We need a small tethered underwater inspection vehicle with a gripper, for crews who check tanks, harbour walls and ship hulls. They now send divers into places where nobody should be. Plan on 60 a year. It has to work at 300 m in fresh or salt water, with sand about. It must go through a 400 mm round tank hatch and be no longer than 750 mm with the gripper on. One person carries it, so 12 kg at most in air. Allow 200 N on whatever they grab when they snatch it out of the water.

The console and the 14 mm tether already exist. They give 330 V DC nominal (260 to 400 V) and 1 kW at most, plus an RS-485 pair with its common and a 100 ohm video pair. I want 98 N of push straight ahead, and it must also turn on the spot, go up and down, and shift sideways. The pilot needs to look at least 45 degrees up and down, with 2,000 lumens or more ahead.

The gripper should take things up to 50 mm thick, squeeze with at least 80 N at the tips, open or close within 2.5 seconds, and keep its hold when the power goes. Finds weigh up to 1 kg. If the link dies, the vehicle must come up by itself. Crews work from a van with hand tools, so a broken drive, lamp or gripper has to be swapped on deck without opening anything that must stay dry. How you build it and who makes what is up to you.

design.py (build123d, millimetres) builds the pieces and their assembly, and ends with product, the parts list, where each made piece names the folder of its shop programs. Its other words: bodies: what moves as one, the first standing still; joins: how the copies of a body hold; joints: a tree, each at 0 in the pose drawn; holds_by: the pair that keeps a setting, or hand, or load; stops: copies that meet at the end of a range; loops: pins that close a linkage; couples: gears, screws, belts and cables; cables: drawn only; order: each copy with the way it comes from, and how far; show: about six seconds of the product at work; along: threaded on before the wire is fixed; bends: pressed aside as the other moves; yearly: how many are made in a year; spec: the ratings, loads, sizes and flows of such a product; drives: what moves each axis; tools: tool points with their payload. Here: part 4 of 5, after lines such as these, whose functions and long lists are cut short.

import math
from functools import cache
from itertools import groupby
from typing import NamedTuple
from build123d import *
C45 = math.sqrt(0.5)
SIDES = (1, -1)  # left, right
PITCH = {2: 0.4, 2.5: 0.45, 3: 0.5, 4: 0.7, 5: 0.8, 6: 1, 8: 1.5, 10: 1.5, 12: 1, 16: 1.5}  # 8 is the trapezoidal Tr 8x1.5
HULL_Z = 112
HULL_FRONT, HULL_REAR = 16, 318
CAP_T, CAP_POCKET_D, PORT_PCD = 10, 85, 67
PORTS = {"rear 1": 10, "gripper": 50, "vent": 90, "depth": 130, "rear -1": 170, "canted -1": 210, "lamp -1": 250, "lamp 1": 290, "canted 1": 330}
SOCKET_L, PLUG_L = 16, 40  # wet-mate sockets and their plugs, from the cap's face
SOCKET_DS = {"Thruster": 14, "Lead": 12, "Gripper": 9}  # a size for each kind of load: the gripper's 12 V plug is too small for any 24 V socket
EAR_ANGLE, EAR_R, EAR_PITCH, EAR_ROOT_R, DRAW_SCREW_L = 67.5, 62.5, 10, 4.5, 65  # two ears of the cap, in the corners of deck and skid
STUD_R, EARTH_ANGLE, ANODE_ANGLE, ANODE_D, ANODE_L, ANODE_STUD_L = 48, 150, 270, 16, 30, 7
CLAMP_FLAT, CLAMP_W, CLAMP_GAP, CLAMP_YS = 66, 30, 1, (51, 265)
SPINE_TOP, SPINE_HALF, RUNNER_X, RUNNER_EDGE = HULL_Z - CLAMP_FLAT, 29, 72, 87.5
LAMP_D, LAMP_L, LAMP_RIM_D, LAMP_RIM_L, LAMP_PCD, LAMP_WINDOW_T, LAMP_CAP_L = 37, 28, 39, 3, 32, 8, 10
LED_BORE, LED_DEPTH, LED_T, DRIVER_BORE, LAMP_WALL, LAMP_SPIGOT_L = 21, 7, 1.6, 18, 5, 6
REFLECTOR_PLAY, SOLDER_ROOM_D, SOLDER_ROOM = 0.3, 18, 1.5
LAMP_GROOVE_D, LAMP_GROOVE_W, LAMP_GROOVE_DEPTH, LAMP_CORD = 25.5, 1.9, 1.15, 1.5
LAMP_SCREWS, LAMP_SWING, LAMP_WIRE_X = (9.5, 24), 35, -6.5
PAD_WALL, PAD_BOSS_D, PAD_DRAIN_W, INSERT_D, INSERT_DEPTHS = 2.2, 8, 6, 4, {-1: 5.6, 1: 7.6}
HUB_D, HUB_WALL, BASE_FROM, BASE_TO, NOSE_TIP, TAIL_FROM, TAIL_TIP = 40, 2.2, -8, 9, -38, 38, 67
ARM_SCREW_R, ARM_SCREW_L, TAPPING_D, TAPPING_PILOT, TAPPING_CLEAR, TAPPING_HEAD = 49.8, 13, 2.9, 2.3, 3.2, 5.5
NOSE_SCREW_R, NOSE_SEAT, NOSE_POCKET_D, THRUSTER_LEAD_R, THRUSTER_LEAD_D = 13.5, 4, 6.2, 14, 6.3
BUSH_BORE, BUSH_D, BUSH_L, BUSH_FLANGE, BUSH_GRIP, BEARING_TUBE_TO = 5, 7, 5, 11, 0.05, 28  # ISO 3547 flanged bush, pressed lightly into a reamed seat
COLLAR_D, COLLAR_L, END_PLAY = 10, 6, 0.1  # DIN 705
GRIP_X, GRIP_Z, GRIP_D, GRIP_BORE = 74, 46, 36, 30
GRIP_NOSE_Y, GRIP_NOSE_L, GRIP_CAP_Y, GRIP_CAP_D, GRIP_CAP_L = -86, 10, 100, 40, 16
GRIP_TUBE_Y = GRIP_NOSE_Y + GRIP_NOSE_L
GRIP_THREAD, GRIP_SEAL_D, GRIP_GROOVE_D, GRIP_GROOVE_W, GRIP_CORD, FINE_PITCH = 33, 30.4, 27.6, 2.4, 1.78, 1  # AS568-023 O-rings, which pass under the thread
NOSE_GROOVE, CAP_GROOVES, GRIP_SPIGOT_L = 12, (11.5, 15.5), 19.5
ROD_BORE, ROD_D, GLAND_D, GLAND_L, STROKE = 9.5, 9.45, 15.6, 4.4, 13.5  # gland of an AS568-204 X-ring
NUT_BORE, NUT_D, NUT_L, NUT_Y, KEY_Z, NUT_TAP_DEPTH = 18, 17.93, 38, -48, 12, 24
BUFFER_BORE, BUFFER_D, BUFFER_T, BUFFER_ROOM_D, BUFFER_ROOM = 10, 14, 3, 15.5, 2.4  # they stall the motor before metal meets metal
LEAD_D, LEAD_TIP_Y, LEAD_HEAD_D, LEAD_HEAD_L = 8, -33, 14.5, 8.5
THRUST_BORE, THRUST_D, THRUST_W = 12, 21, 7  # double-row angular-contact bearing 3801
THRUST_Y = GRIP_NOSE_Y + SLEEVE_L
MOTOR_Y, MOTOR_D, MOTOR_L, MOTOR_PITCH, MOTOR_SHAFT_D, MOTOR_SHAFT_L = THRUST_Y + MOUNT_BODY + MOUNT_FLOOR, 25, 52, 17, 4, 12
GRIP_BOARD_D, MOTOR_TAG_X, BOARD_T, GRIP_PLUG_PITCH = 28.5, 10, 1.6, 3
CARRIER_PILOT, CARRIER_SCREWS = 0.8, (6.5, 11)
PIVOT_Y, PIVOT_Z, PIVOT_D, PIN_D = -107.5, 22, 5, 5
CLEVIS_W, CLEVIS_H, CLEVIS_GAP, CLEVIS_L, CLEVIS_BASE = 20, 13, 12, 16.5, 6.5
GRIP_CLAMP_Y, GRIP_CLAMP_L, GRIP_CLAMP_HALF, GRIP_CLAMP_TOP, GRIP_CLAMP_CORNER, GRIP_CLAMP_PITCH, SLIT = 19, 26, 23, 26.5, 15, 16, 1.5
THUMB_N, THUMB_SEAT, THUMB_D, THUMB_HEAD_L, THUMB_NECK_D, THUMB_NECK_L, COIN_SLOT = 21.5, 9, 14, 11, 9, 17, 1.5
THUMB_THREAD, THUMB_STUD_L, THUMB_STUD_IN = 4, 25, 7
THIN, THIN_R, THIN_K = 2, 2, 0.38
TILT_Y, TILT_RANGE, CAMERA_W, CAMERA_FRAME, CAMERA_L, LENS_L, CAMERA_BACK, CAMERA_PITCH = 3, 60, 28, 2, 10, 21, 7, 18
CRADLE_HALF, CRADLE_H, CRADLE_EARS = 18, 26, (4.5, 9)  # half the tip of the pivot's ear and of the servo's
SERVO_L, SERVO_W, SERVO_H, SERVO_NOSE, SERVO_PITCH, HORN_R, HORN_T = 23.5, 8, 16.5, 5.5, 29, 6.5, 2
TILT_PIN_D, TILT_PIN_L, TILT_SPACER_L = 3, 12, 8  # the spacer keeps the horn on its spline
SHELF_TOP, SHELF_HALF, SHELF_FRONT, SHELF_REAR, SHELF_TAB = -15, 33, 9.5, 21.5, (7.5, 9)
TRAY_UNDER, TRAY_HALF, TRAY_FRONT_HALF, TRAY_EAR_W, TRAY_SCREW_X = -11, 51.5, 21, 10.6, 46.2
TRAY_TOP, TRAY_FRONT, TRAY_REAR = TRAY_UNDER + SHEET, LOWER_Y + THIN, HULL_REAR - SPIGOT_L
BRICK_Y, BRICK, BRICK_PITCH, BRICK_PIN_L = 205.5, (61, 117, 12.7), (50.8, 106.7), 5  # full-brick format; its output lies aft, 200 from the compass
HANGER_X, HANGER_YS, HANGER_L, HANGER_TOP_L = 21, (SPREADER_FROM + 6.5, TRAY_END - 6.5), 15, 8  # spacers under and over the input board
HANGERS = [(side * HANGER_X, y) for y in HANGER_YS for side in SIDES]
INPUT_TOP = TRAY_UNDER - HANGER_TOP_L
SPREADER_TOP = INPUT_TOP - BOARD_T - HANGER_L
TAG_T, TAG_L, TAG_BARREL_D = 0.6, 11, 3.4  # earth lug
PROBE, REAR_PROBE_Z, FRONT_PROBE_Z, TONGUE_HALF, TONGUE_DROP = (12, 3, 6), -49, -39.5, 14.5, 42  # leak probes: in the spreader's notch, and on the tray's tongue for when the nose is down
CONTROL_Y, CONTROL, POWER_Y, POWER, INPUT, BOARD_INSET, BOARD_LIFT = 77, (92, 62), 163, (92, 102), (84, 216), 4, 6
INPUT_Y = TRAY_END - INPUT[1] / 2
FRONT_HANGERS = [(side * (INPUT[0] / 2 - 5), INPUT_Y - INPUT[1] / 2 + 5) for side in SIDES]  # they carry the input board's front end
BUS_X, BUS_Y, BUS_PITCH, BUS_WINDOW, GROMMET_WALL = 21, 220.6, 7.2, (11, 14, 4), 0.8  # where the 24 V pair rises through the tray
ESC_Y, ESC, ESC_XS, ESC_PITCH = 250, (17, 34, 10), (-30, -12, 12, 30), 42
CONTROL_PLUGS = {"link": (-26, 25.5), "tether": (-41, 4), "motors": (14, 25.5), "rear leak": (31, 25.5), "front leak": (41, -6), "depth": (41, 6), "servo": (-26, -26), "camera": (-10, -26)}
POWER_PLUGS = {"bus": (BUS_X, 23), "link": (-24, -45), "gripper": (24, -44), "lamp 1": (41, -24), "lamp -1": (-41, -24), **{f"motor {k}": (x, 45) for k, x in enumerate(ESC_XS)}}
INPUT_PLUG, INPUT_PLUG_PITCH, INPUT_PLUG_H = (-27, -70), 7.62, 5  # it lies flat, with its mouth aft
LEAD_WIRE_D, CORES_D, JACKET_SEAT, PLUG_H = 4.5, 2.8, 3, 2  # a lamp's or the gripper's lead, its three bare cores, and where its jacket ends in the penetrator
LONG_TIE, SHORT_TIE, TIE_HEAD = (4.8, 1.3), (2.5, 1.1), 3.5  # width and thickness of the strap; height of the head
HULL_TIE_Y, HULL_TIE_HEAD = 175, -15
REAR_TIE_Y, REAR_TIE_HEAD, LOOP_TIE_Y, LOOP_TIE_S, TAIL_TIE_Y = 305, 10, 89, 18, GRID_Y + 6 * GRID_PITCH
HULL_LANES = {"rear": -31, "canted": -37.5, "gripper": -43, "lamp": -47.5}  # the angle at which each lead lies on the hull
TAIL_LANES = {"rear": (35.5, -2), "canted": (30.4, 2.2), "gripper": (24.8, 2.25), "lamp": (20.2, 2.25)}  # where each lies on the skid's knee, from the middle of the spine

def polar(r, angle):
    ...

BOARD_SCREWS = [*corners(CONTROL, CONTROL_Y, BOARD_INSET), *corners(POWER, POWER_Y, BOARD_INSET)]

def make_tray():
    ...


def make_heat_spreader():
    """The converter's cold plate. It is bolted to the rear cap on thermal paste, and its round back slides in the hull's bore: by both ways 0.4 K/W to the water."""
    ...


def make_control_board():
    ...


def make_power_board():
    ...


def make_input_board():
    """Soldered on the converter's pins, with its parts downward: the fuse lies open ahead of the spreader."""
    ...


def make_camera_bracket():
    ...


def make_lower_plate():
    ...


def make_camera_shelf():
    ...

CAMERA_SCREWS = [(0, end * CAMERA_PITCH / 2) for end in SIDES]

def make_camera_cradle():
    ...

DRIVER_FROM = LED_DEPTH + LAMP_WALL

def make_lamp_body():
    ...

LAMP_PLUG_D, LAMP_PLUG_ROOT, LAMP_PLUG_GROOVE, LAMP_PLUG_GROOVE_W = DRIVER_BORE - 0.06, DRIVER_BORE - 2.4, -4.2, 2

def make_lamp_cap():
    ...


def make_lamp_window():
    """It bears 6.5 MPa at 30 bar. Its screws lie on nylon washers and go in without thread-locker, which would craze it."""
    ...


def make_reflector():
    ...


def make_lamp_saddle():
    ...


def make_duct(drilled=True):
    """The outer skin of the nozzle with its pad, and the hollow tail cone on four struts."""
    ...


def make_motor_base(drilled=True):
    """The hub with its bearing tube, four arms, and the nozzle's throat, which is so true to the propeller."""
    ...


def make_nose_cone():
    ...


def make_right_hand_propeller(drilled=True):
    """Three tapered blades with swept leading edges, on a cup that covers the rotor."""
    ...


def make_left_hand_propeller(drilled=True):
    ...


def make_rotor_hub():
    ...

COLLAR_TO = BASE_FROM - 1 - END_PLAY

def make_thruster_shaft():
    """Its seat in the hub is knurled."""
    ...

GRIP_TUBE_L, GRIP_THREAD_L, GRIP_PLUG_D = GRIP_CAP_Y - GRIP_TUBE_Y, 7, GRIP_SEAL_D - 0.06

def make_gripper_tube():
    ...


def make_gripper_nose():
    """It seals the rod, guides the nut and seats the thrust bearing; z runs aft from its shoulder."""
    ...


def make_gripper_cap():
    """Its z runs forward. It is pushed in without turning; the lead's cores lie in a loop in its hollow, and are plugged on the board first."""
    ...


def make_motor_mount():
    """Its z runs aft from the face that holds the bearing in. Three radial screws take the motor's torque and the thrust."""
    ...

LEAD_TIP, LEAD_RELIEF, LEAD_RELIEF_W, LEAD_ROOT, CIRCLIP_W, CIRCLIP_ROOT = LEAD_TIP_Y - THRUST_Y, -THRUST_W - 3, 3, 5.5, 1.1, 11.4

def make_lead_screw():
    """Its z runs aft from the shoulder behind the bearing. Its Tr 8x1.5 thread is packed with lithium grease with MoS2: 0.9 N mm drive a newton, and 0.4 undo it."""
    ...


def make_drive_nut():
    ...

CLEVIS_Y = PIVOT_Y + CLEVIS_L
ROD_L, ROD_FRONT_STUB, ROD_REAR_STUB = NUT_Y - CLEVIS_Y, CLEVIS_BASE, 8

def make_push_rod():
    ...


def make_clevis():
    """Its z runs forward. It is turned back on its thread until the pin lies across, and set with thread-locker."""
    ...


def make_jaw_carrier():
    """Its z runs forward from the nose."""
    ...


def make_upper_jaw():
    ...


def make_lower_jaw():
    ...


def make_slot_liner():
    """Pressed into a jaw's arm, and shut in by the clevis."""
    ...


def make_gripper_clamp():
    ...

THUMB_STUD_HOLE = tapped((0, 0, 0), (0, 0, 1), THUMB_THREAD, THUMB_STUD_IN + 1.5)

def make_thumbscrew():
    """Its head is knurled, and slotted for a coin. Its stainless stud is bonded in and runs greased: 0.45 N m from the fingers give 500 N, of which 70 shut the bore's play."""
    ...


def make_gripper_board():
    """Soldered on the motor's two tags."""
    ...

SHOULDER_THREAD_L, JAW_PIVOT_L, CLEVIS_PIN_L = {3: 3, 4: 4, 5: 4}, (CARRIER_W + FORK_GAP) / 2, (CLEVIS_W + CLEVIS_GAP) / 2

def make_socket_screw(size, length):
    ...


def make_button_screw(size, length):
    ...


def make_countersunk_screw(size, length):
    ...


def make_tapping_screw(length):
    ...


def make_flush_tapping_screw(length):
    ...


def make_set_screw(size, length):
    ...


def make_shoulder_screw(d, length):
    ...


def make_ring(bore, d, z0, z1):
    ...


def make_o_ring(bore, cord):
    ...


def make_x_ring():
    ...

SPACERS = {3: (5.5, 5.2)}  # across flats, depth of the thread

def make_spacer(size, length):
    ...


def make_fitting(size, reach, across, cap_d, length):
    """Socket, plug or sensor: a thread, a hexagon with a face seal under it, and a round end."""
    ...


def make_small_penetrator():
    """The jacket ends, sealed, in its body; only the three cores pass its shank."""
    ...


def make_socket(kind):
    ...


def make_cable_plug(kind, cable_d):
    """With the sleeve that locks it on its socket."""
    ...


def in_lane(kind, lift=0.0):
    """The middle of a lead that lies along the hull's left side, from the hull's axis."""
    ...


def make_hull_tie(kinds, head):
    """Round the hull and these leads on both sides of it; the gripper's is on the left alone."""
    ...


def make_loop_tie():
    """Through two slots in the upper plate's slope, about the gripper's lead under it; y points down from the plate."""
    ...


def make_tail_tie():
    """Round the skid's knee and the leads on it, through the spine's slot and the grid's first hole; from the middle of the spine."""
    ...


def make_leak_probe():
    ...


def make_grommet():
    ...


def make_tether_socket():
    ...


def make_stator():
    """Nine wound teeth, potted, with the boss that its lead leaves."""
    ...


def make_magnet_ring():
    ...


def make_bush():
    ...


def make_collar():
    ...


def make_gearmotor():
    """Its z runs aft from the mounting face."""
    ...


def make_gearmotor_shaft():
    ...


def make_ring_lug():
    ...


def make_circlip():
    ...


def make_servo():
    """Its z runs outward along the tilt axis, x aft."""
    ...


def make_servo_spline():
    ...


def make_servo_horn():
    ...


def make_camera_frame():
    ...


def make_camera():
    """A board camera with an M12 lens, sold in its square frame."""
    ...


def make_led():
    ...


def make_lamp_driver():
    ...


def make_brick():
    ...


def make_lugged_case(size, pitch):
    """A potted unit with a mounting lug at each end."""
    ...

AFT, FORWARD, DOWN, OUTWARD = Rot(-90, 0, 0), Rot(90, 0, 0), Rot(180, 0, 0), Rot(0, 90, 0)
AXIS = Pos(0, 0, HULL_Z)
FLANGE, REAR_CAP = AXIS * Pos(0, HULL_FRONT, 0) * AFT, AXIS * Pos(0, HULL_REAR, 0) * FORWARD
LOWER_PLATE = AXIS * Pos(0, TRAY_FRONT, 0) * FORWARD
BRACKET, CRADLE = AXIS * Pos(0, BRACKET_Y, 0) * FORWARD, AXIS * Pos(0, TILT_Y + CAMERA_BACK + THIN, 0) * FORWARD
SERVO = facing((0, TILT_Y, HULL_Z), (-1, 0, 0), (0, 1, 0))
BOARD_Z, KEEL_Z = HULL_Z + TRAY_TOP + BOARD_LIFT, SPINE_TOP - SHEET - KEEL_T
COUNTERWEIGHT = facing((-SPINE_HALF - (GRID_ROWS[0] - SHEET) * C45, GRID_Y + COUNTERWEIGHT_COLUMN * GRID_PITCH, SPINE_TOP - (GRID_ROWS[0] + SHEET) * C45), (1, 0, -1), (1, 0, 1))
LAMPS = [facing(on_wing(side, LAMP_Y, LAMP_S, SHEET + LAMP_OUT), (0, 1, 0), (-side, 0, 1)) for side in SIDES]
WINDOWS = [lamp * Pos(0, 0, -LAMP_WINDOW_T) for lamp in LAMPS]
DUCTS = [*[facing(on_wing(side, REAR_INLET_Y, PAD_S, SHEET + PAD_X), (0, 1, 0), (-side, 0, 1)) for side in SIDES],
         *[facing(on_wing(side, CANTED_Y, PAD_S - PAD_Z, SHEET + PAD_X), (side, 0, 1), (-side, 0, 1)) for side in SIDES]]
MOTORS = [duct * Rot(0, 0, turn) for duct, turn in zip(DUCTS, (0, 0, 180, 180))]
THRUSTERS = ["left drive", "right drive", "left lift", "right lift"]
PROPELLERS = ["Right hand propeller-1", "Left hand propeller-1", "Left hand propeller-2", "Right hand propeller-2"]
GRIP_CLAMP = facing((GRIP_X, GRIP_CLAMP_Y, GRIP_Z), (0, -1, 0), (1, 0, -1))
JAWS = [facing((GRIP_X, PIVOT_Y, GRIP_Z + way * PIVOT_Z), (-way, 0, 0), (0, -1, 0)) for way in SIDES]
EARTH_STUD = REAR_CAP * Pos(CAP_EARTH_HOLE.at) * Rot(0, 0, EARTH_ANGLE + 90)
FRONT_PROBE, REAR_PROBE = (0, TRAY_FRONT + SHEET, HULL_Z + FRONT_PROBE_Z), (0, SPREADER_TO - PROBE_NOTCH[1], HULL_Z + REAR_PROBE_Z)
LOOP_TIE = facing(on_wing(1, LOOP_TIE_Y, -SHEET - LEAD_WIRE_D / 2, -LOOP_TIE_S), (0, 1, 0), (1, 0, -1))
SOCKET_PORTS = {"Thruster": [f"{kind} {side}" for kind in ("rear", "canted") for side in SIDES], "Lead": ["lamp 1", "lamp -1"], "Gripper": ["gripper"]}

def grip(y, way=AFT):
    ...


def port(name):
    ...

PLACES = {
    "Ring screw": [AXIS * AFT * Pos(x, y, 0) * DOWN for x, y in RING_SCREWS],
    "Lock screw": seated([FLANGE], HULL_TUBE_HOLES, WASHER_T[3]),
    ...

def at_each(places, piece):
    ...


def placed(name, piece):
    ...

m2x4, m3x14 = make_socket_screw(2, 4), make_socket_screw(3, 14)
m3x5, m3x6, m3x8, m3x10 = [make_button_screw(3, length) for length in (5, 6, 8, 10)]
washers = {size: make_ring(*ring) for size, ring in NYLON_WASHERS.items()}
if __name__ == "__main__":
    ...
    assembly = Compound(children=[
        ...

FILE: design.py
        *placed("Lead socket", make_socket("Lead")),  # Lead socket
        *placed("Gripper socket", make_socket("Gripper")),  # Gripper socket
        *placed("Thruster plug", make_cable_plug("Thruster", THRUSTER_LEAD_D)),  # Thruster plug
        *placed("Lead plug", make_cable_plug("Lead", LEAD_WIRE_D)),  # Lead plug
        *placed("Gripper plug", make_cable_plug("Gripper", LEAD_WIRE_D)),  # Gripper plug
        AXIS * Pos(0, HULL_TIE_Y, 0) * FORWARD * make_hull_tie(("gripper", "lamp"), HULL_TIE_HEAD),  # Hull tie-1
        AXIS * Pos(0, REAR_TIE_Y, 0) * FORWARD * make_hull_tie(HULL_LANES, REAR_TIE_HEAD),  # Rear tie-1
        LOOP_TIE * make_loop_tie(),  # Loop tie-1
        *at_each([Pos(0, TAIL_TIE_Y, SPINE_TOP) * Rot(0, 0, turn) * FORWARD for turn in (0, 180)], make_tail_tie()),  # Tail tie
        *placed("Small penetrator", make_small_penetrator()),  # Small penetrator
        port("vent") * make_fitting(10, CAP_T, 16, 14, 14),  # Vent plug-1
        port("depth") * make_fitting(10, CAP_T + 4, 16, 13, 9),  # Depth sensor-1
        REAR_CAP * Pos(0, 0, -CAP_T) * DOWN * make_tether_socket(),  # Tether socket-1
        AXIS * Pos(0, POWER_Y, TRAY_UNDER) * make_tray(),  # Tray-1
        AXIS * Pos(BUS_X, BUS_Y, TRAY_UNDER) * make_grommet(),  # Grommet-1
        AXIS * make_heat_spreader(),  # Heat spreader-1
        AXIS * Pos(0, BRICK_Y, SPREADER_TOP) * make_brick(),  # Converter-1
        AXIS * Pos(0, INPUT_Y, INPUT_TOP) * Rot(0, 180, 0) * make_input_board(),  # Input board-1
        *at_each([Pos(REAR_PROBE), Pos(FRONT_PROBE)], make_leak_probe()),  # Leak probe
        *placed("Spreader screw", make_socket_screw(4, 35)),  # Spreader screw
        *at_each([AXIS * Pos(x, ESC_Y, TRAY_TOP) for x in ESC_XS], make_lugged_case(ESC, ESC_PITCH)),  # Motor controller
        *at_each([AXIS * Pos(x, y, SPREADER_TOP) for x, y in HANGERS], make_spacer(3, HANGER_L)),  # Hanger
        *at_each([AXIS * Pos(x, y, INPUT_TOP) for x, y in HANGERS], make_spacer(3, HANGER_TOP_L)),  # Short hanger
        *at_each([AXIS * Pos(x, y, TRAY_UNDER) * DOWN for x, y in FRONT_HANGERS], make_spacer(3, HANGER_TOP_L)),  # Front hanger
        *at_each([AXIS * Pos(x, y, TRAY_TOP) for x, y in BOARD_SCREWS], make_spacer(3, BOARD_LIFT)),  # Board spacer
        Pos(0, CONTROL_Y, BOARD_Z) * make_control_board(),  # Control board-1
        Pos(0, POWER_Y, BOARD_Z) * make_power_board(),  # Power board-1
        *placed("Tray screw", m3x10),  # Tray screw
        *placed("Earth lock washer", make_ring(3.2, 6, 0, TAG_T)),  # Earth lock washer
        EARTH_STUD * Pos(0, 0, TAG_T) * make_ring_lug(),  # Earth lug-1
        EARTH_STUD * Pos(0, 0, 2 * TAG_T) * m3x6,  # Earth screw-1
        *placed("Hanger screw", m3x6),  # Hanger screw
        *placed("Front hanger screw", m3x6),  # Front hanger screw
        *placed("Brick screw", make_button_screw(3, 18)),  # Brick screw
        *placed("Controller screw", m3x5),  # Controller screw
        *placed("Board screw", m3x6),  # Board screw
        BRACKET * make_camera_bracket(),  # Camera bracket-1
        LOWER_PLATE * make_lower_plate(),  # Lower plate-1
        AXIS * Pos(0, SHELF_FRONT, SHELF_TOP - THIN) * make_camera_shelf(),  # Camera shelf-1
        CRADLE * make_camera_cradle(),  # Camera cradle-1
        CRADLE * Pos(0, 0, THIN) * make_camera(),  # Camera-1
        CRADLE * Pos(0, 0, THIN) * make_camera_frame(),  # Camera frame-1
        SERVO * make_servo(),  # Servo-1
        SERVO * make_servo_spline(),  # Servo spline-1
        SERVO * make_servo_horn(),  # Servo horn-1
        *placed("Tilt pivot", make_shoulder_screw(TILT_PIN_D, TILT_PIN_L)),  # Tilt pivot
        SERVO * make_ring(3.2, 6, -CRADLE_HALF - TILT_SPACER_L, -CRADLE_HALF),  # Tilt spacer-1
        *placed("Bracket screw", m3x5),  # Bracket screw
        *placed("Lower plate screw", m3x5),  # Lower plate screw
        *placed("Upright screw", m2x4),  # Upright screw
        *placed("Camera screw", make_socket_screw(2, 6)),  # Camera screw
        *placed("Horn screw", m2x4),  # Horn screw
        *placed("Servo screw", m2x4),  # Servo screw
        *at_each(LAMPS, make_lamp_body()),  # Lamp body
        *at_each([lamp * Pos(0, 0, LAMP_L) for lamp in LAMPS], make_lamp_cap()),  # Lamp cap
        *at_each(WINDOWS, make_lamp_window()),  # Lamp window
        *at_each([lamp * Pos(0, 0, REFLECTOR_PLAY) for lamp in LAMPS], make_reflector()),  # Reflector
        *at_each(LAMPS, make_lamp_saddle()),  # Lamp saddle
        *at_each([lamp * Pos(0, 0, LED_DEPTH) for lamp in LAMPS], make_led()),  # LED
        *at_each([lamp * Pos(0, 0, DRIVER_FROM) for lamp in LAMPS], make_lamp_driver()),  # Lamp driver
        *at_each([lamp * Pos(0, 0, LAMP_GROOVE_DEPTH / 2) for lamp in LAMPS], make_o_ring(LAMP_GROOVE_D - LAMP_CORD, LAMP_CORD)),  # Window seal
        *at_each([lamp * Pos(0, 0, LAMP_L + LAMP_PLUG_GROOVE + LAMP_PLUG_GROOVE_W / 2) for lamp in LAMPS], make_o_ring(15.5, LAMP_CORD)),  # Lamp cap seal
        *placed("Window screw", make_socket_screw(3, 10)),  # Window screw
        *placed("Window washer", washers[3]),  # Window washer
        *placed("Lamp cap screw", make_socket_screw(3, 16)),  # Lamp cap screw
        *placed("Lamp screw", make_button_screw(3, 12)),  # Lamp screw
        *at_each(DUCTS, make_duct()),  # Duct
        *at_each(MOTORS, make_motor_base()),  # Motor base
        *at_each(MOTORS, make_nose_cone()),  # Nose cone
        *at_each(MOTORS, make_stator()),  # Stator
        *at_each(MOTORS, make_magnet_ring()),  # Magnet ring
        *at_each(MOTORS, make_rotor_hub()),  # Rotor hub
        *at_each(MOTORS, make_thruster_shaft()),  # Thruster shaft
        *at_each(MOTORS[::3], make_right_hand_propeller()),  # Right hand propeller
        *at_each(MOTORS[1:3], make_left_hand_propeller()),  # Left hand propeller
        *at_each([motor * Pos(0, 0, COLLAR_TO - COLLAR_L / 2) for motor in MOTORS], make_collar()),  # Collar
        *placed("Bush", make_bush()),  # Bush
        *placed("Collar screw", make_set_screw(3, 3)),  # Collar screw
        *placed("Propeller screw", m3x8),  # Propeller screw
        *placed("Nose screw", make_tapping_screw(13)),  # Nose screw
        *placed("Arm screw", make_flush_tapping_screw(ARM_SCREW_L)),  # Arm screw
        *placed("Pad insert", make_ring(3, INSERT_D, -4, 0)),  # Pad insert
        *placed("Pad screw", m3x8),  # Pad screw
        GRIP_CLAMP * make_gripper_clamp(),  # Gripper clamp-1
        *placed("Thumbscrew", make_thumbscrew()),  # Thumbscrew
        *placed("Thumbscrew stud", make_set_screw(THUMB_THREAD, THUMB_STUD_L)),  # Thumbscrew stud
        *placed("Thumbscrew washer", washers[4]),  # Thumbscrew washer
        *placed("Clamp screw", make_button_screw(5, 12)),  # Clamp screw
        grip(GRIP_TUBE_Y) * make_gripper_tube(),  # Gripper tube-1
        grip(GRIP_TUBE_Y) * make_gripper_nose(),  # Gripper nose-1
        grip(GRIP_CAP_Y, FORWARD) * make_gripper_cap(),  # Gripper cap-1
        *at_each([end * Pos(0, 0, z + GRIP_GROOVE_W / 2) for end, z in ((grip(GRIP_TUBE_Y), NOSE_GROOVE), *[(grip(GRIP_CAP_Y, FORWARD), z) for z in CAP_GROOVES])], make_o_ring(26.7, GRIP_CORD)),  # Gripper seal
        grip(GRIP_NOSE_Y + CARRIER_PILOT + GLAND_L / 2) * make_x_ring(),  # Rod seal-1
        grip(THRUST_Y) * make_motor_mount(),  # Motor mount-1
        grip(MOTOR_Y) * make_gearmotor(),  # Gearmotor-1
        grip(MOTOR_Y) * make_gearmotor_shaft(),  # Gearmotor shaft-1
        grip(MOTOR_Y + MOTOR_L + 2) * make_gripper_board(),  # Gripper board-1
        grip(THRUST_Y) * make_lead_screw(),  # Lead screw-1
        grip(THRUST_Y - THRUST_W) * make_ring(THRUST_BORE, 14.9, 0, THRUST_W),  # Bearing inner ring-1
        grip(THRUST_Y - THRUST_W) * make_ring(14.95, THRUST_D, 0, THRUST_W),  # Bearing outer ring-1
        grip(THRUST_Y - THRUST_W - 1.05) * make_circlip(),  # Circlip-1
        grip(NUT_Y) * make_drive_nut(),  # Drive nut-1
        grip(CLEVIS_Y) * make_push_rod(),  # Push rod-1
        grip(CLEVIS_Y, FORWARD) * make_clevis(),  # Clevis-1
        grip(GRIP_NOSE_Y, FORWARD) * make_jaw_carrier(),  # Jaw carrier-1
        JAWS[0] * make_upper_jaw(),  # Upper jaw-1
        JAWS[1] * make_lower_jaw(),  # Lower jaw-1
        *at_each(JAWS, make_slot_liner()),  # Slot liner
        *placed("Motor screw", m3x8),  # Motor screw
        *placed("Shaft screw", make_set_screw(3, 4)),  # Shaft screw
        *placed("Mount screw", make_countersunk_screw(3, 6)),  # Mount screw
        *placed("Gripper cap screw", make_set_screw(3, 4)),  # Gripper cap screw
        *placed("Buffer", make_ring(BUFFER_BORE, BUFFER_D, 0, BUFFER_T)),  # Buffer
        *placed("Key screw", make_socket_screw(3, 6)),  # Key screw
        *placed("Carrier screw", m3x10),  # Carrier screw
        *placed("Jaw pivot", make_shoulder_screw(PIVOT_D, JAW_PIVOT_L)),  # Jaw pivot
        *placed("Clevis pin", make_shoulder_screw(PIN_D, CLEVIS_PIN_L)),  # Clevis pin
    ])


def copies(name, count, first=1):
    return [f"{name}-{k}" for k in range(first, first + count)]


def nth(name, k, each=1):
    """The copies that belong to the k-th thruster or lamp."""
    return copies(name, each, k * each + 1)


def way_of(frame, way=(0, 0, 1)):
    return tuple(round(v, 6) for v in (frame * Pos(*way)).position - frame.position)


def point_of(frame, *at):
    return tuple(round(v, 3) for v in (frame * Pos(*at)).position)


def put(names, way=None, travel=40):
    return {"put": names if isinstance(names, list) else [names], **({"from": way, "travel": travel} if way else {})}


def driven(name, k=0, each=None, travel=25):
    """Steps that drive these screws home, each along its own axis."""
    each, ways = each or len(PLACES[name]), {}
    for copy, place in zip(nth(name, k, each), PLACES[name][k * each:]):
        ways.setdefault(way_of(place), []).append(copy)
    return [put(names, way, travel) for way, names in ways.items()]


UP, BELOW, AHEAD, ASTERN, LEFT, RIGHT = (0, 0, 1), (0, 0, -1), (0, -1, 0), (0, 1, 0), (1, 0, 0), (-1, 0, 0)


def thruster_steps(k):
    jet, inlet = way_of(DUCTS[k]), way_of(DUCTS[k], (0, 0, -1))
    return [{"group": f"rotor {k}", "steps": [put(nth("Rotor hub", k)), put(nth("Thruster shaft", k), jet, 60), put(nth("Magnet ring", k), inlet, 50), put(PROPELLERS[k], jet, 40), *driven("Propeller screw", k, 2)]},
            {"group": f"motor {k}", "steps": [put(nth("Motor base", k)), put(nth("Stator", k), jet), *driven("Bush", k, 2), put(f"@rotor {k}", jet, 60), put(nth("Collar", k), inlet), *driven("Collar screw", k, 1),
                                              put(nth("Nose cone", k), inlet), *driven("Nose screw", k, 2, 35)]},
            {"group": f"thruster {k}", "steps": [put(nth("Duct", k)), *driven("Pad insert", k, 4), put(f"@motor {k}", inlet, 60), *driven("Arm screw", k, 4)]}]

def lamp_steps(k):
    return [{"group": f"lamp cap {k}", "steps": [put(nth("Lamp cap", k)), put(nth("Lamp cap seal", k), AHEAD, 10), *driven("Small penetrator", k, 1)]},
            {"group": f"lamp {k}", "steps": [put(nth("Lamp body", k)), put(nth("LED", k), AHEAD), put(nth("Reflector", k), AHEAD), put(nth("Window seal", k), AHEAD, 10), put(nth("Lamp window", k), AHEAD),
                                             *driven("Window washer", k, 4), *driven("Window screw", k, 4), put(nth("Lamp driver", k), ASTERN), put(f"@lamp cap {k}", ASTERN), *driven("Lamp cap screw", k, 4)]}]


GRIPPER_STEPS = [
    {"group": "screw", "steps": [put("Lead screw-1"), put(["Bearing inner ring-1", "Bearing outer ring-1"], AHEAD), put("Circlip-1", AHEAD)]},
    {"group": "drive", "steps": [put(["Gearmotor-1", "Gearmotor shaft-1"]), put("Gripper board-1", ASTERN), put("Motor mount-1", AHEAD), *driven("Motor screw"), put("@screw", AHEAD), *driven("Shaft screw")]},
    {"group": "ram", "steps": [put("Drive nut-1"), put("Push rod-1", AHEAD)]},
    {"group": "gripper cap", "steps": [put("Gripper cap-1"), put(copies("Gripper seal", 2, 2), AHEAD, 15), *driven("Small penetrator", 2, 1)]},
    *[{"group": f"jaw {k}", "steps": [put(jaw), put(nth("Slot liner", k), way_of(JAWS[k]), 15)]} for k, jaw in enumerate(("Upper jaw-1", "Lower jaw-1"))],
    {"group": "thumbscrew", "steps": [put("Thumbscrew-1"), put("Thumbscrew stud-1", way_of(GRIP_CLAMP, LEFT)), put("Thumbscrew washer-1", way_of(GRIP_CLAMP, LEFT))]},
    {"group": "gripper", "steps": [put("Gripper nose-1"), put("Gripper seal-1", ASTERN, 80), put("Buffer-2", ASTERN, 80), put("@ram", ASTERN, 110), *driven("Key screw"), put("@drive", ASTERN, 50), *driven("Mount screw"),
                                   put("Rod seal-1", AHEAD), put("Jaw carrier-1", AHEAD), *driven("Carrier screw", travel=40), put("Buffer-1", AHEAD), put("Clevis-1", AHEAD), put("@jaw 0", UP, 60), put("@jaw 1", BELOW, 60),
                                   *driven("Jaw pivot"), *driven("Clevis pin"), put("Gripper tube-1", ASTERN, 170), put("Gripper clamp-1", ASTERN, 110), put("@thumbscrew", way_of(GRIP_CLAMP, RIGHT), 35),
                                   put("@gripper cap", ASTERN), *driven("Gripper cap screw")]}]

# The sockets' inner leads are plugged on the open sled; the outer leads are plugged in last, and none passes a hole of the frame.
HULL_STEPS = [
    {"group": "cradle", "steps": [put("Camera cradle-1"), put("Servo horn-1", RIGHT), *driven("Horn screw"), put(["Camera-1", "Camera frame-1"], AHEAD), *driven("Camera screw")]},
    {"group": "spreader", "steps": [put("Heat spreader-1"), put("Converter-1", UP), *driven("Brick screw"), put("Leak probe-1", ASTERN), put(copies("Hanger", 4), UP), put("Input board-1", UP), put(copies("Short hanger", 4), UP)]},
    {"group": "rear cap", "steps": [put("Rear cap-1"), put(copies("Hull seal", 2, 3), AHEAD, 25), put("Earth contact ring-2", AHEAD, 25), put("Tether socket-1", ASTERN), *driven("Thruster socket"), *driven("Lead socket"), *driven("Gripper socket"),
                                    put("Depth sensor-1", ASTERN), *[put(f"Earth {part}-1", AHEAD) for part in ("lock washer", "lug", "screw")]]},
    {"group": "sled", "steps": [put("Tray-1"), put("Grommet-1", UP, 10), put("Leak probe-2", ASTERN, 10), put(copies("Front hanger", 2), BELOW), put("@spreader", BELOW), *driven("Hanger screw"), *driven("Front hanger screw"),
                                put("@rear cap", ASTERN), put(copies("Earth lock washer", 2, 2), AHEAD), *driven("Tray screw"), put(copies("Spreader screw", 2)) | {"path": [(0, -36, 0), (0, 0, -25)]},
                                put(copies("Motor controller", 4), UP), *driven("Controller screw"), put(copies("Board spacer", 8), UP), put(["Control board-1", "Power board-1"], UP), *driven("Board screw"),
                                put("Lower plate-1", AHEAD), *driven("Lower plate screw"), put("Camera shelf-1", AHEAD), *driven("Upright screw"), put("Camera bracket-1", UP), *driven("Bracket screw"),
                                put("@cradle", AHEAD), put(["Servo-1", "Servo spline-1"], RIGHT), *driven("Servo screw"), put("Tilt spacer-1", AHEAD), *driven("Tilt pivot")]},
    {"group": "flange", "steps": [put("Front flange-1"), put(copies("Hull seal", 2), ASTERN, 25), put("Earth contact ring-1", ASTERN, 25)]},
    {"group": "hull", "steps": [put("Hull tube-1"), put(copies("Hull clamp", 2), BELOW, 70), put(copies("Hull clamp", 2, 3), UP, 70), *driven("Lug screw"), put("@flange", AHEAD), put("@sled", ASTERN, 350),
                                *driven("Draw screw washer"), *driven("Draw screw", travel=70), *driven("Lock screw washer"), *driven("Lock screw"), put(["Vent plug-1", "Anode-1"], ASTERN),
                                put("Dome seal-1", AHEAD, 30), put("Dome-1", AHEAD), put("Dome ring-1", AHEAD, 60), *driven("Ring screw")]}]

TIES = {"Loop tie-1": "Upper plate-1", "Hull tie-1": "Hull tube-1", "Rear tie-1": "Hull tube-1", "Tail tie-1": "Skid-1", "Tail tie-2": "Skid-1"}
ORDER = [*[step for k in range(4) for step in thruster_steps(k)], *lamp_steps(0), *lamp_steps(1), *GRIPPER_STEPS, *HULL_STEPS,
         {"group": "deck", "steps": [put("Upper plate-1"), put(copies("Wing stay", 2), BELOW), *driven("Stay screw", travel=12), put(copies("Handle post", 2), UP), *driven("Post screw", 0, 2)]},
         put("Skid-1"), put("Keel-1", BELOW), *driven("Keel screw"), put([*copies("Trim weight", 2), "Tail weight-1"], BELOW), *driven("Weight washer"), *driven("Weight screw"),
         put("Counterweight-1", way_of(COUNTERWEIGHT), 25), *driven("Counterweight screw"), *driven("Counterweight nut"),
         put("@hull", UP, 60), *driven("Frame screw", 0, 8), put("@deck", UP, 80), *driven("Frame screw", 1, 8),
         *[step for k in range(4) for step in (put(f"@thruster {k}", way_of(DUCTS[k], (-1, 0, 0)), 120), *driven("Pad screw", k, 4))],
         *[step for k in range(2) for step in (put(nth("Lamp saddle", k), way_of(LAMPS[k], (-1, 0, 0))), put(f"@lamp {k}", way_of(LAMPS[k], (-1, 0, 0))), *driven("Lamp screw", k, 2))],
         put("@gripper", (C45, 0, C45), 15) | {"path": [(5, 0, 5), (150, 0, 0)]}, *driven("Clamp screw"), *driven("Thruster plug"), *driven("Lead plug"), *driven("Gripper plug"),
         *[put(tie) | {"in_place": "tied"} for tie in TIES],
         put("Float-1", UP, 90), put("Handle-1", UP), put(copies("Handle washer", 2), UP), *driven("Post screw", 1, 2)]


def cable(d, finish, *path, on="frame", starts_on=None, most=16):
    """A cable from corner to corner, bent as gently as the straights between them allow; most: the largest radius, in diameters."""
    path = [Vector(p) for p in path]
    ways = [(b - a).normalized() for a, b in zip(path, path[1:])]
    turns = [0, *[math.tan(math.radians(a.get_angle(b)) / 2) for a, b in zip(ways, ways[1:])], 0]
    room = [(b - a).length / (p + q + 1e-9) for a, b, p, q in zip(path, path[1:], turns, turns[1:])]
    through = [(path[0], ways[0])]
    for corner, before, after, turn, *radii in zip(path[1:], ways, ways[1:], turns[1:], room, room[1:]):
        r = min(*radii, most * d)
        crest = corner + (after - before).normalized() * (r * math.hypot(1, turn) - r)
        through += [(corner - before * (r * turn), before), *[(crest, (before + after).normalized())] * (turn > 0.3), (corner + after * (r * turn), after)]
    through.append((path[-1], ways[-1]))
    through = [p for p, following in zip(through, through[1:]) if (following[0] - p[0]).length > 0.5] + through[-1:]
    return {"d": d, "finish": finish, "through": [[starts_on if starts_on and k == 0 else on, [round(v, 2) for v in at], [round(v, 4) for v in way]] for k, (at, way) in enumerate(through)]}


def in_line(name, *ys):
    """Points on the axis of one of the rear cap's ports."""
    x, z = polar(PORT_PCD / 2, PORTS[name])
    return [(x, y, HULL_Z + z) for y in ys]


def plug(board_y, place, height, beside=0.0):
    """Down into a socket on a board."""
    return [(place[0] + beside, board_y + place[1], z) for z in (height, BOARD_Z + BOARD_T + PLUG_H)]


def mirrored(side, *points):
    return [(side * x, y, z) for x, y, z in points]


def along_hull(kind, side, *stations):
    """Points (y, lift) of a lead's lane on the hull."""
    return [(side * x, y, HULL_Z + z) for y, lift in stations for x, z in [in_lane(kind, lift)]]


def to_plug(kind, side, name):
    """From the rear clamp under the rear tie, down to the tail tie, and up and round to the plug."""
    (x, z), (leaves, lands, turn) = TAIL_LANES[kind], TAIL_YS[kind]
    return [*along_hull(kind, side, (REAR_TIE_Y - 10, 0), (leaves, 0)), *[(side * x, y, SPINE_TOP + z) for y in (lands, turn)], *in_line(name, turn, PLUG_Y)]


def from_hull_tie(kind, side):
    """Under the hull tie, and over the rear clamp."""
    return along_hull(kind, side, (HULL_TIE_Y - 16, 0), (HULL_TIE_Y + 16, 0), (CLAMP_YS[1] - 25, CLAMP_LIFT), (CLAMP_YS[1] + 16, CLAMP_LIFT))


def thruster_leads(k, side):
    """From the stator to its plug, and from the socket to the motor controller."""
    start = [point_of(MOTORS[k], THRUSTER_LEAD_R, 0, z) for z in (BASE_TO - 3, -50)]
    (x, y, z), name, esc_x = start[1], SOCKET_PORTS["Thruster"][k], side * ESC_XS[3 - k // 2]
    outside = [(side * 71, y, 73), *to_plug("rear", side, name)] if k < 2 else [(x, y + 30, z), *along_hull("canted", side, (CLAMP_YS[1] + 14, CLAMP_LIFT + 1)), *to_plug("canted", side, name)]
    return [cable(THRUSTER_LEAD_D, RUBBER, *start, *outside, most=3.3),
            cable(4.5, RUBBER, *in_line(name, HULL_REAR, 308), (esc_x, 286, ESC_TOP - 3), (esc_x, ESC_Y + ESC[1] / 2, ESC_TOP - 3))]


def lamp_leads(k, side):
    seat, name = LAMP_L + LAMP_CAP_L + JACKET_SEAT, f"lamp {side}"
    outside = [*mirrored(side, (77, 70, 126), (63, 104, 93), (48, 141, 73)), *from_hull_tie("lamp", side), *to_plug("lamp", side, name)]
    inside = mirrored(side, (21, 298, 126), (POWER_PLUGS["lamp 1"][0], 235, 134))
    return [cable(LEAD_WIRE_D, RUBBER, *[point_of(LAMPS[k], 0, 0, z) for z in (seat, 75)], *outside),
            cable(CORES_D, WHITE, *[point_of(LAMPS[k], 0, 0, z) for z in (seat, DRIVER_FROM + 7)]),
            cable(CORES_D, WHITE, *in_line(name, HULL_REAR, 298), *inside, *plug(POWER_Y, POWER_PLUGS[name], 134)),
            *[cable(0.9, colour, *[point_of(LAMPS[k], LAMP_WIRE_X, y, z) for z in (DRIVER_FROM, LED_DEPTH - LED_T)]) for colour, y in ((RED, 0.6), (RUBBER, -0.6))]]


def gripper_leads():
    """The lead loops up the side to its first tie, so that the gripper can be rolled and slid; in the cap each core has a loop of 45."""
    seat, board = GRIP_CAP_Y + GRIP_CAP_L + JACKET_SEAT, MOTOR_Y + MOTOR_L + 2 + BOARD_T
    cores = [[(GRIP_X + x, y, GRIP_Z + z) for x, y, z in ((0.75 * n, seat, lift), (0.75 * n, 105, lift), (1.5 * n, 88, 0), (1.5 * n, 88, 9), (1.5 * n, 106, 9), (1.5 * n, 106, -2), (GRIP_PLUG_PITCH * n, 85, 0), (GRIP_PLUG_PITCH * n, board + PLUG_H, 0))]
             for n, lift in ((-1, -0.4), (0, 0.8), (1, -0.4))]
    return [cable(LEAD_WIRE_D, RUBBER, (GRIP_X, seat, GRIP_Z), (GRIP_X, 145, GRIP_Z), (83, 143, 85), (78, 138, 123), (61, 114, 141), *[point_of(LOOP_TIE, 0, 0, z) for z in (10, -17)], (63, 73, 136), (61.5, 106, 101), (51, 143, 78),
                  *from_hull_tie("gripper", 1), *to_plug("gripper", 1, "gripper"), starts_on="gripper"),
            *[cable(1.2, colour, *core, on="gripper") for colour, core in zip((WHITE, RUBBER, RED), cores)],
            cable(CORES_D, WHITE, *in_line("gripper", HULL_REAR, 280), (POWER_PLUGS["gripper"][0] + 4, 245, 150), *plug(POWER_Y, POWER_PLUGS["gripper"], 150))]


def controller_leads(k, x):
    socket, motors, lane = POWER_PLUGS[f"motor {k}"], CONTROL_PLUGS["motors"], math.copysign(9 + abs(x) / 10, x)
    return [*[cable(3, colour, (x + beside, ESC_Y - 9, ESC_TOP), (x + beside, ESC_Y - 9, 136), *plug(POWER_Y, socket, 136, beside)) for colour, beside in ((RUBBER, -2.5), (RED, 2.5))],
            cable(1.6, WHITE, (x, ESC_Y + 2, ESC_TOP), (x, ESC_Y + 2, 141), (lane, 225, 141), (lane, 128, 141), *plug(CONTROL_Y, motors, 141, 4 * k - 6))]


def supply_lead(side):
    """From the tether socket, beside the converter, straight into the plug under the input board."""
    x, z = side * INPUT_PLUG_PITCH / 2 - INPUT_PLUG[0], HULL_Z + INPUT_TOP - BOARD_T - INPUT_PLUG_H
    lane = (36 + side, HULL_Z - 29 + side)
    return [(2.5 * side, SOCKET_Y, HULL_Z - 3), (2.5 * side, 303, HULL_Z - 3), (lane[0], 283, lane[1]), (lane[0], 143, lane[1]), (x, 128, z), (x, INPUT_Y + INPUT_PLUG[1] + PLUG_H, z)]


RUBBER, RED, WHITE = "black rubber", "red plastic", "white plastic"
ESC_TOP, SOCKET_Y, PLUG_Y = HULL_Z + TRAY_TOP + ESC[2], HULL_REAR - 2, HULL_REAR + CAP_T + PLUG_L
CLAMP_LIFT = 11  # of a lead from the hull, to pass the rear clamp
TAIL_YS = {"rear": (343, 363, 406), "canted": (336, 360, 399), "gripper": (332, 357, 406), "lamp": (329, 354, 393)}  # where each lead leaves the hull, lands on the skid, and turns up
LUG_MOUTH = point_of(EARTH_STUD, 0, TAG_L, TAG_T + TAG_BARREL_D / 2 + 0.2)

# Rails
#   330 V DC, 3 A (3.9 A at 260 V), 1 kW at most: from the console, whose switch and ground-fault trip are the stop, through the tether socket to the input board: 6.3 A fuse, varistor, blocking diode, filter and 100 uF, then the converter.
#     The diode keeps the capacitors' charge off the socket's pins, and a bleeder across them takes its leakage: they are dead as soon as the tether is pulled.
#     Its heat crosses the board into an earthed plane, and leaves by the hangers.
#   Earth: its core ends in a lug on a screw of its own, inside the rear cap. The cap's inner end face, the contact rings' grooves and the bore over them are masked from the anodising, and dry:
#     the tray's ears are screwed on that face under serrated washers, and the two contact rings bond cap, tube and flange. Outside, only the anode's seat is bare.
#   24 V, 38 A of the converter's 50: from the input board to the power board's XT60, wired by its + and - marks, through its shunt, and by four 20 A fuses and XT30 to the motor controllers (15 A each at most).
#     The control board reads the shunt, eases the pulses so that the sum stays under 38 A, and takes that current's small field out of the compass's reading.
#   24 V, 0.7 A for each lamp driver, through a 2 A fuse of its own.
#   12 V, 5 A: the power board's first step-down, with a 4 A fuse before it and a very fast 3.5 A fuse after it, for the gripper board, whose bridge holds the gear motor to 3.3 A and cuts it at stall.
#   12 V, 1 A: its second step-down, behind a 2 A fuse, only for the control board and camera; no lead of this rail leaves the hull.
#   5 V, 1 A and 3.3 V, 0.2 A: on the control board, for the tilt servo and the video line driver, and for controller, compass, gyro, depth sensor, both leak probes and the isolated RS-485 driver.
# The tether socket's eight poles: supply, return, earth, the data pair and its common, the video pair.
# Each thruster has a three-core lead to its motor controller, and each controller a pulse lead to the control board, which stops all drives when the tether's data fail, and under water opens the jaws 5 s later.
# Gripper and lamps have three-core leads: supply, return, pulse; the gripper's connector is smaller, and has a fourth, blank pole. The thrusters have neither encoder nor brake; the servo has its own potentiometer.
CABLES = [
    *[lead for k, side in enumerate(SIDES * 2) for lead in thruster_leads(k, side)],
    *[lead for k, side in enumerate(SIDES) for lead in lamp_leads(k, side)],
    *gripper_leads(),
    *[cable(2, colour, *supply_lead(side)) for side, colour in zip(SIDES, (RUBBER, RED))],
    cable(2, "green plastic", (0, SOCKET_Y, HULL_Z), (0, LUG_MOUTH[1], HULL_Z), LUG_MOUTH),
    *[cable(4.4, colour, *[(BUS_X, BUS_Y + end * BUS_PITCH / 2, z) for z in (HULL_Z + INPUT_TOP, top)], *plug(POWER_Y - end * BUS_PITCH / 2, POWER_PLUGS["bus"], top)) for end, colour, top in ((1, RED, 142), (-1, RUBBER, 137))],
    *[lead for k, x in enumerate(ESC_XS) for lead in controller_leads(k, x)],
    cable(4, "grey plastic", *reversed(plug(POWER_Y, POWER_PLUGS["link"], 134, 10)), *plug(CONTROL_Y, CONTROL_PLUGS["link"], 134, -10)),
    cable(3, "blue plastic", (0, SOCKET_Y, HULL_Z + 4), (0, 302, HULL_Z + 4), (-18, 280, 146), (-32, 110, 146), *plug(CONTROL_Y, CONTROL_PLUGS["tether"], 138)),
    cable(2, WHITE, *in_line("depth", HULL_REAR - 4, 290), (-17, 250, 155), (-17, 165, 155), (25, 100, 150), *plug(CONTROL_Y, CONTROL_PLUGS["depth"], 138)),
    cable(1.6, "yellow plastic", *[Vector(REAR_PROBE) + (0, y, 0) for y in (PROBE[1], 7.5)], (2, 288, 82), (5, 287, 100), (13, 284, 155), (34, 240, 148), *plug(CONTROL_Y, CONTROL_PLUGS["rear leak"], 147)),
    cable(1.6, "yellow plastic", *[Vector(FRONT_PROBE) + (0, y, 0) for y in (PROBE[1], 12)], (28, 41, 88), (30, 41, 132), *plug(CONTROL_Y, CONTROL_PLUGS["front leak"], 132)),
    cable(2, "orange plastic", *[(-34.5, y, HULL_Z + z) for y, z in ((TILT_Y - SERVO_NOSE, 0), (-12, 0), (-10, 13), (8, 11))], (-33, 36, 128), *plug(CONTROL_Y, CONTROL_PLUGS["servo"], 132)),
    cable(1.6, RUBBER, (0, TILT_Y + CAMERA_BACK, HULL_Z), (0, 22, HULL_Z), (14, 23, HULL_Z - 5), (15, 24, HULL_Z + 8), (0, 22, HULL_Z + 7), (0, 36, HULL_Z + 7), (0, 39, 134),
          *plug(CONTROL_Y, CONTROL_PLUGS["camera"], 134), starts_on="camera"),
]


def made(name, material, finish, threads=()):
    return {name: {"folder": name.lower().replace(" ", "_"), "material": material, "finish": finish, **({"threads": list(threads)} if threads else {})}}


def bought(what, *names, **more):
    return {name: {"bought": what, **more} for name in names}


def thread(male, d, z0, z1, pitch=None, at=(0, 0)):
    return {"male": male, "d": d, "pitch": pitch or PITCH[d], "from": [*at, z0], "to": [*at, z1]}


def screws(standard, *names, finish="stainless steel"):
    return bought(standard, *names, finish=finish, material="stainless steel 316")


def fitting(what, name, size, reach, grams, *more):
    return bought(what, name, finish="black anodised aluminium", material="aluminium 7075-T6", grams=grams, threads=[thread(True, size, 0, -reach), *more])


def connector(kind, rating, cable_d):
    d = SOCKET_DS[kind]
    return {**fitting(f"wet-mate bulkhead socket size {d}, {rating}, M10 with O-ring", f"{kind} socket", 10, CAP_T, d + 2, thread(True, d, 7, SOCKET_L - 1.5, FINE_PITCH)),
            **bought(f"wet-mate cable plug size {d}, {rating}, with locking sleeve, for {cable_d} mm cable", f"{kind} plug", finish="black plastic", material="acetal (POM)", grams=d - 4, threads=[thread(False, d, 7, SOCKET_L, FINE_PITCH)])}


def cable_tie(name, size, length):
    return bought(f"cable tie {size[0]}x{length}, black weatherproof nylon", name, finish="black plastic", material="PA6", flexible=True)


def spacer(name, size, length):
    return bought(f"hexagon spacer M{size}x{length}, male and female", name, finish="brass", material="brass C360", threads=[thread(True, size, 0, -6), thread(False, size, length, length - SPACERS[size][1])])


def shoulder_screw(name, d, length, grade, finish="stainless steel", material="stainless steel 316"):
    return bought(f"shoulder screw {d}x{length:g} M{d - 1}, {grade}", name, finish=finish, material=material, threads=[thread(True, d - 1, -length, -length - SHOULDER_THREAD_L[d])])


BAR, PLATE, STEEL, NYLON = "aluminium 6061-T6", "aluminium 5052-H32", "stainless steel 316", "PA12"
BLACK, GREY, BLUE = "#17181b anodised aluminium", "#b4b5b3 anodised aluminium", "#0c9fd0 anodised aluminium"
NITRILE = {"material": "rubber NBR", "finish": "black rubber"}
MOTOR = "frameless brushless outrunner motor 24 V 350 W, runs flooded: potted 9-tooth stator and 12-magnet rotor"
GEARMOTOR = "brushed DC gear motor 12 V 25x52 34:1, 290 rpm, 1.1 N m and 5 A at stall"
CAMERA = "1080p colour board camera 12 V 2 W, M12 lens, in a square frame"
TILT_SERVO = "metal-gear micro servo 5 V 0.25 N m"

product = {
    "name": "Compact inspection ROV with gripper",
    "yearly": 60,
    "pieces": {
        **made("Skid", PLATE, GREY), **made("Upper plate", PLATE, GREY), **made("Wing stay", PLATE, GREY), **made("Handle", PLATE, GREY), **made("Handle post", BAR, "aluminium"),
        **made("Keel", PLATE, GREY), **made("Trim weight", STEEL, "stainless steel"), **made("Tail weight", STEEL, "stainless steel"), **made("Counterweight", STEEL, "stainless steel"), **made("Hull clamp", BAR, BLACK),
        **made("Float", "foam", "#f0ae14 paint"),  # rigid polyurethane of FOAM_DENSITY, sealed by a sprayed polyurethane skin
        **made("Hull tube", BAR, BLACK), **made("Front flange", BAR, BLACK), **made("Rear cap", BAR, BLACK), **made("Dome", "acrylic", "clear"), **made("Dome ring", BAR, BLACK),
        **made("Tray", PLATE, "aluminium"), **made("Heat spreader", BAR, "aluminium"),
        **made("Camera bracket", PLATE, "aluminium"), **made("Camera cradle", PLATE, "aluminium"), **made("Camera shelf", PLATE, "aluminium"), **made("Lower plate", PLATE, "aluminium"),
        **made("Input board", "FR4", "green plastic"), **made("Control board", "FR4", "green plastic"), **made("Power board", "FR4", "green plastic"), **made("Gripper board", "FR4", "green plastic"),
        **made("Lamp body", BAR, BLACK), **made("Lamp cap", BAR, BLACK), **made("Lamp window", "acrylic", "clear"), **made("Reflector", BAR, "aluminium"), **made("Lamp saddle", NYLON, "black plastic"),
        **made("Duct", "PC", "black plastic"), **made("Motor base", "PC", "black plastic"), **made("Nose cone", "PC", "black plastic"),
        **made("Right hand propeller", "PC", "#1d3f7c plastic"), **made("Left hand propeller", "PC", "#1d3f7c plastic"), **made("Rotor hub", BAR, BLACK), **made("Thruster shaft", STEEL, "stainless steel"),
        **made("Gripper clamp", BAR, BLACK, [{"male": False, "d": THUMB_THREAD, "pitch": PITCH[THUMB_THREAD], "from": [SLIT / 2, THUMB_N, 0], "to": [THUMB_SEAT, THUMB_N, 0]}]),
        **made("Thumbscrew", BAR, BLUE, [thread(False, THUMB_THREAD, 0, THUMB_STUD_HOLE.tap_depth)]),
        **made("Gripper tube", BAR, BLACK, [thread(False, GRIP_THREAD, 0, GRIP_THREAD_L, FINE_PITCH)]),
        **made("Gripper nose", BAR, BLACK, [thread(True, GRIP_THREAD, 2, GRIP_THREAD_L, FINE_PITCH)]),
        **made("Gripper cap", BAR, BLACK), **made("Motor mount", BAR, "aluminium"),
        **made("Lead screw", "stainless steel 303", "stainless steel", [thread(True, LEAD_D, LEAD_TIP, LEAD_RELIEF - LEAD_RELIEF_W)]),
        **made("Drive nut", "phosphor bronze", "bronze", [thread(False, 6, 0, 9), thread(False, LEAD_D, NUT_L, NUT_L - NUT_TAP_DEPTH)]),
        **made("Push rod", STEEL, "stainless steel", [thread(True, 5, -1.5, -ROD_FRONT_STUB), thread(True, 6, ROD_L + 2, ROD_L + ROD_REAR_STUB)]),
        **made("Clevis", BAR, BLUE, [thread(False, 5, 0, CLEVIS_BASE)]), **made("Jaw carrier", BAR, BLACK),
        **made("Upper jaw", "acetal (POM)", "#222222 plastic"), **made("Lower jaw", "acetal (POM)", "#222222 plastic"), **made("Slot liner", "phosphor bronze", "bronze"),
        **screws("ISO7380 M6x16", "Post screw", "Counterweight screw"), **screws("ISO7089 M6", "Handle washer"), **screws("ISO4762 M3x14", "Lug screw", "Ring screw"), **screws("ISO7380 M4x10", "Frame screw"),
        **screws("ISO7380 M5x8", "Keel screw"), **screws("large washer ISO 7094 5.5x18x2", "Weight washer"), **screws("ISO7380 M5x12", "Clamp screw", "Weight screw"), **screws("ISO7380 M3x10", "Carrier screw", "Tray screw"),
        **screws("ISO7040 M6", "Counterweight nut"), **screws("ISO7380 M3x5", "Controller screw", "Bracket screw", "Lower plate screw"),
        **screws("ISO7380 M3x8", "Lock screw", "Propeller screw", "Pad screw", "Motor screw"), **screws("ISO7380 M3x6", "Stay screw", "Hanger screw", "Front hanger screw", "Board screw", "Earth screw"),
        **screws("ISO7380 M3x18", "Brick screw"), **screws("ISO4762 M2x6", "Camera screw"), **screws("ISO4762 M2x4", "Horn screw", "Servo screw", "Upright screw"), **screws("ISO4762 M3x10", "Window screw", finish="blackened steel"),
        **screws("ISO4762 M3x16", "Lamp cap screw"), **screws("ISO7380 M3x12", "Lamp screw"), **screws("ISO4026 M3x3", "Collar screw"), **screws("ISO4026 M3x4", "Shaft screw", "Gripper cap screw"), **screws("ISO4762 M3x6", "Key screw"),
        **screws("ISO4762 M4x35", "Spreader screw"), **screws("ISO10642 M3x6", "Mount screw"),
        **screws(f"ISO4026 M4x{THUMB_STUD_L}", "Thumbscrew stud"), **bought("NYLON M3", "Lock screw washer", "Window washer", finish="black plastic"), **bought("NYLON M4", "Thumbscrew washer", finish="black plastic"),
        **bought(f"socket head screw M5x{DRAW_SCREW_L} A4, threaded to the head", "Draw screw", finish="stainless steel", material=STEEL, threads=[thread(True, 5, 0, -DRAW_SCREW_L)]), **bought("NYLON M5", "Draw screw washer", finish="black plastic"),
        **screws("TAPPING 2.9x13", "Nose screw"), **bought("INSERT M3x4", "Pad insert"),
        **bought(f"countersunk tapping screw ISO 7050 ST2.9x{ARM_SCREW_L}, A4", "Arm screw", finish="stainless steel", material=STEEL, threads=[thread(True, TAPPING_D, -1.5, -ARM_SCREW_L, -1.1)]),
        **shoulder_screw("Jaw pivot", PIVOT_D, JAW_PIVOT_L, "hard anodised", "aluminium", "aluminium 7075-T6"), **shoulder_screw("Clevis pin", PIN_D, CLEVIS_PIN_L, "A4-80"),
        **shoulder_screw("Tilt pivot", TILT_PIN_D, TILT_PIN_L, "A4"), **bought(f"nylon spacer 3.2x6x{TILT_SPACER_L}", "Tilt spacer", finish="white plastic", material="PA6"),
        **spacer("Hanger", 3, HANGER_L), **spacer("Short hanger", 3, HANGER_TOP_L), **spacer("Front hanger", 3, HANGER_TOP_L), **spacer("Board spacer", 3, BOARD_LIFT),
        **bought("nitrile O-ring, bore 102, cord 3, as stretched in its groove", "Hull seal", **NITRILE),
        **bought("ORING 92x2", "Dome seal", **NITRILE), **bought("ORING 24x1.5", "Window seal", **NITRILE), **bought("ORING 15.5x1.5", "Lamp cap seal", **NITRILE),
        **bought("ORING 26.7x1.78", "Gripper seal", **NITRILE), **bought("X-ring AS568-204", "Rod seal", **NITRILE),
        **bought("double-row angular-contact ball bearing 3801-2RS, 12x21x7, C0 1.55 kN", "Bearing inner ring", "Bearing outer ring", finish="steel", material="bearing steel 100Cr6"),
        **bought("polyurethane washer 10x14x3, 95 Shore A", "Buffer", finish="black rubber", material="TPU"),
        **bought("canted-coil contact spring, welded into a ring of 101 bore when free, tinned beryllium copper, 100 A, coil 3 high when free and 2.4 as fitted", "Earth contact ring", finish="steel", material="phosphor bronze", grams=3, flexible=True),
        **bought(f"zinc anode {ANODE_D}x{ANODE_L} with M6 stud", "Anode", finish="zinc steel", material="zinc", threads=[thread(True, 6, 0, -ANODE_STUD_L)]),
        **bought("serrated lock washer DIN 6798 A 3.2", "Earth lock washer", finish="stainless steel", material=STEEL), **bought("crimp ring lug M3 for 1.5 mm2", "Earth lug", finish="steel", material="copper"),
        **bought("circlip without lugs, snap ring SW 12", "Circlip", finish="blackened steel", material="spring steel", flexible=True),
        **bought("flanged sleeve bearing 5x7x5 of a fibre-filled pump grade for running under water, PV 1.5 MPa m/s when wet", "Bush", finish="dark grey plastic", material="PPS-GF40"),
        **bought("shaft collar DIN 705 5x10x6", "Collar", finish="stainless steel", material=STEEL, threads=[{"male": False, "d": 3, "pitch": PITCH[3], "from": [COLLAR_D / 2, 0, 0], "to": [BUSH_BORE / 2, 0, 0]}]),
        **connector("Thruster", "3-pole 25 A", THRUSTER_LEAD_D), **connector("Lead", "3-pole 5 A", LEAD_WIRE_D), **connector("Gripper", "4-pole 5 A", LEAD_WIRE_D),
        **cable_tie("Hull tie", LONG_TIE, 430), **cable_tie("Rear tie", LONG_TIE, 450), **cable_tie("Loop tie", SHORT_TIE, 100), **cable_tie("Tail tie", SHORT_TIE, 140),
        **fitting("sealed cable penetrator M6 for 4.5 mm cable", "Small penetrator", 6, 8, 5), **fitting("vent and vacuum-test plug M10 with O-ring", "Vent plug", 10, CAP_T, 12),
        **fitting("depth sensor 100 bar I2C 3.3 V, M10 with O-ring", "Depth sensor", 10, CAP_T + 4, 14), **fitting("wet-mate bulkhead connector 8-pole 600 V 10 A, M16x1.5 with O-ring", "Tether socket", 16, CAP_T + 2, 75),
        **bought(MOTOR, "Stator", finish="copper", grams=62), **bought(MOTOR, "Magnet ring", finish="blackened steel", grams=48),
        **bought(GEARMOTOR, "Gearmotor", finish="steel", grams=86, threads=[thread(False, 3, 0, 6, at=(0, side * MOTOR_PITCH / 2)) for side in SIDES]), **bought(GEARMOTOR, "Gearmotor shaft", finish="steel", grams=2),
        **bought(TILT_SERVO, "Servo", finish="#27466b plastic", grams=8), **bought(TILT_SERVO, "Servo spline", finish="steel", grams=1), **bought("splined servo arm", "Servo horn", finish="aluminium", material=BAR),
        **bought(CAMERA, "Camera", finish="black plastic", grams=17, threads=[thread(False, 2, 0, 5, at=at) for at in CAMERA_SCREWS]), **bought(CAMERA, "Camera frame", finish="aluminium", grams=5),
        **bought("LED module 15 W 1500 lm on a 20 mm aluminium board", "LED", finish="#f4edb8 plastic", grams=2), **bought("potted dimmable LED driver 10 to 30 V 15 W with thermal fold-back", "Lamp driver", finish="black plastic", grams=4),
        **bought("isolated full-brick converter, 200 to 425 V DC in, 24 V 50 A out", "Converter", finish="black plastic", grams=230),
        **bought("oval rubber grommet for an 11x14 hole in 3 mm sheet", "Grommet", **NITRILE),
        **bought("leak probe: two electrodes under a sponge tip, 3.3 V", "Leak probe", finish="dark grey plastic", grams=1),
        **bought("sensorless brushless motor controller 24 V 30 A, with a keyed 3-pole motor socket", "Motor controller", finish="blue plastic", grams=18),
    },
    "bodies": {
        "frame": ["Skid-1"],
        **{f"{name} rotor": [PROPELLERS[k], *[copy for part in ("Rotor hub", "Magnet ring", "Thruster shaft", "Collar", "Collar screw") for copy in nth(part, k)], *nth("Propeller screw", k, 2)] for k, name in enumerate(THRUSTERS)},
        "gripper": ["Gripper tube-1", "Gripper nose-1", "Gripper cap-1", *copies("Gripper seal", 3), "Rod seal-1", "Small penetrator-3", "Motor mount-1", "Gearmotor-1", "Gripper board-1", *copies("Motor screw", 2),
                    "Bearing outer ring-1", "Jaw carrier-1", *copies("Carrier screw", 4), *copies("Jaw pivot", 2), *copies("Mount screw", 3), *copies("Gripper cap screw", 2), *copies("Buffer", 2)],
        "camera": ["Camera cradle-1", "Camera-1", "Camera frame-1", "Servo horn-1", "Servo spline-1", "Tilt pivot-1", "Tilt spacer-1", *copies("Camera screw", 2), *copies("Horn screw", 2)],
        "screw": ["Lead screw-1", "Gearmotor shaft-1", "Shaft screw-1", "Bearing inner ring-1", "Circlip-1"],
        "rod": ["Drive nut-1", "Push rod-1", "Key screw-1", "Clevis-1", "Clevis pin-1"],
        "upper jaw": ["Upper jaw-1", "Slot liner-1"],
        "lower jaw": ["Lower jaw-1", "Slot liner-2"],
    },
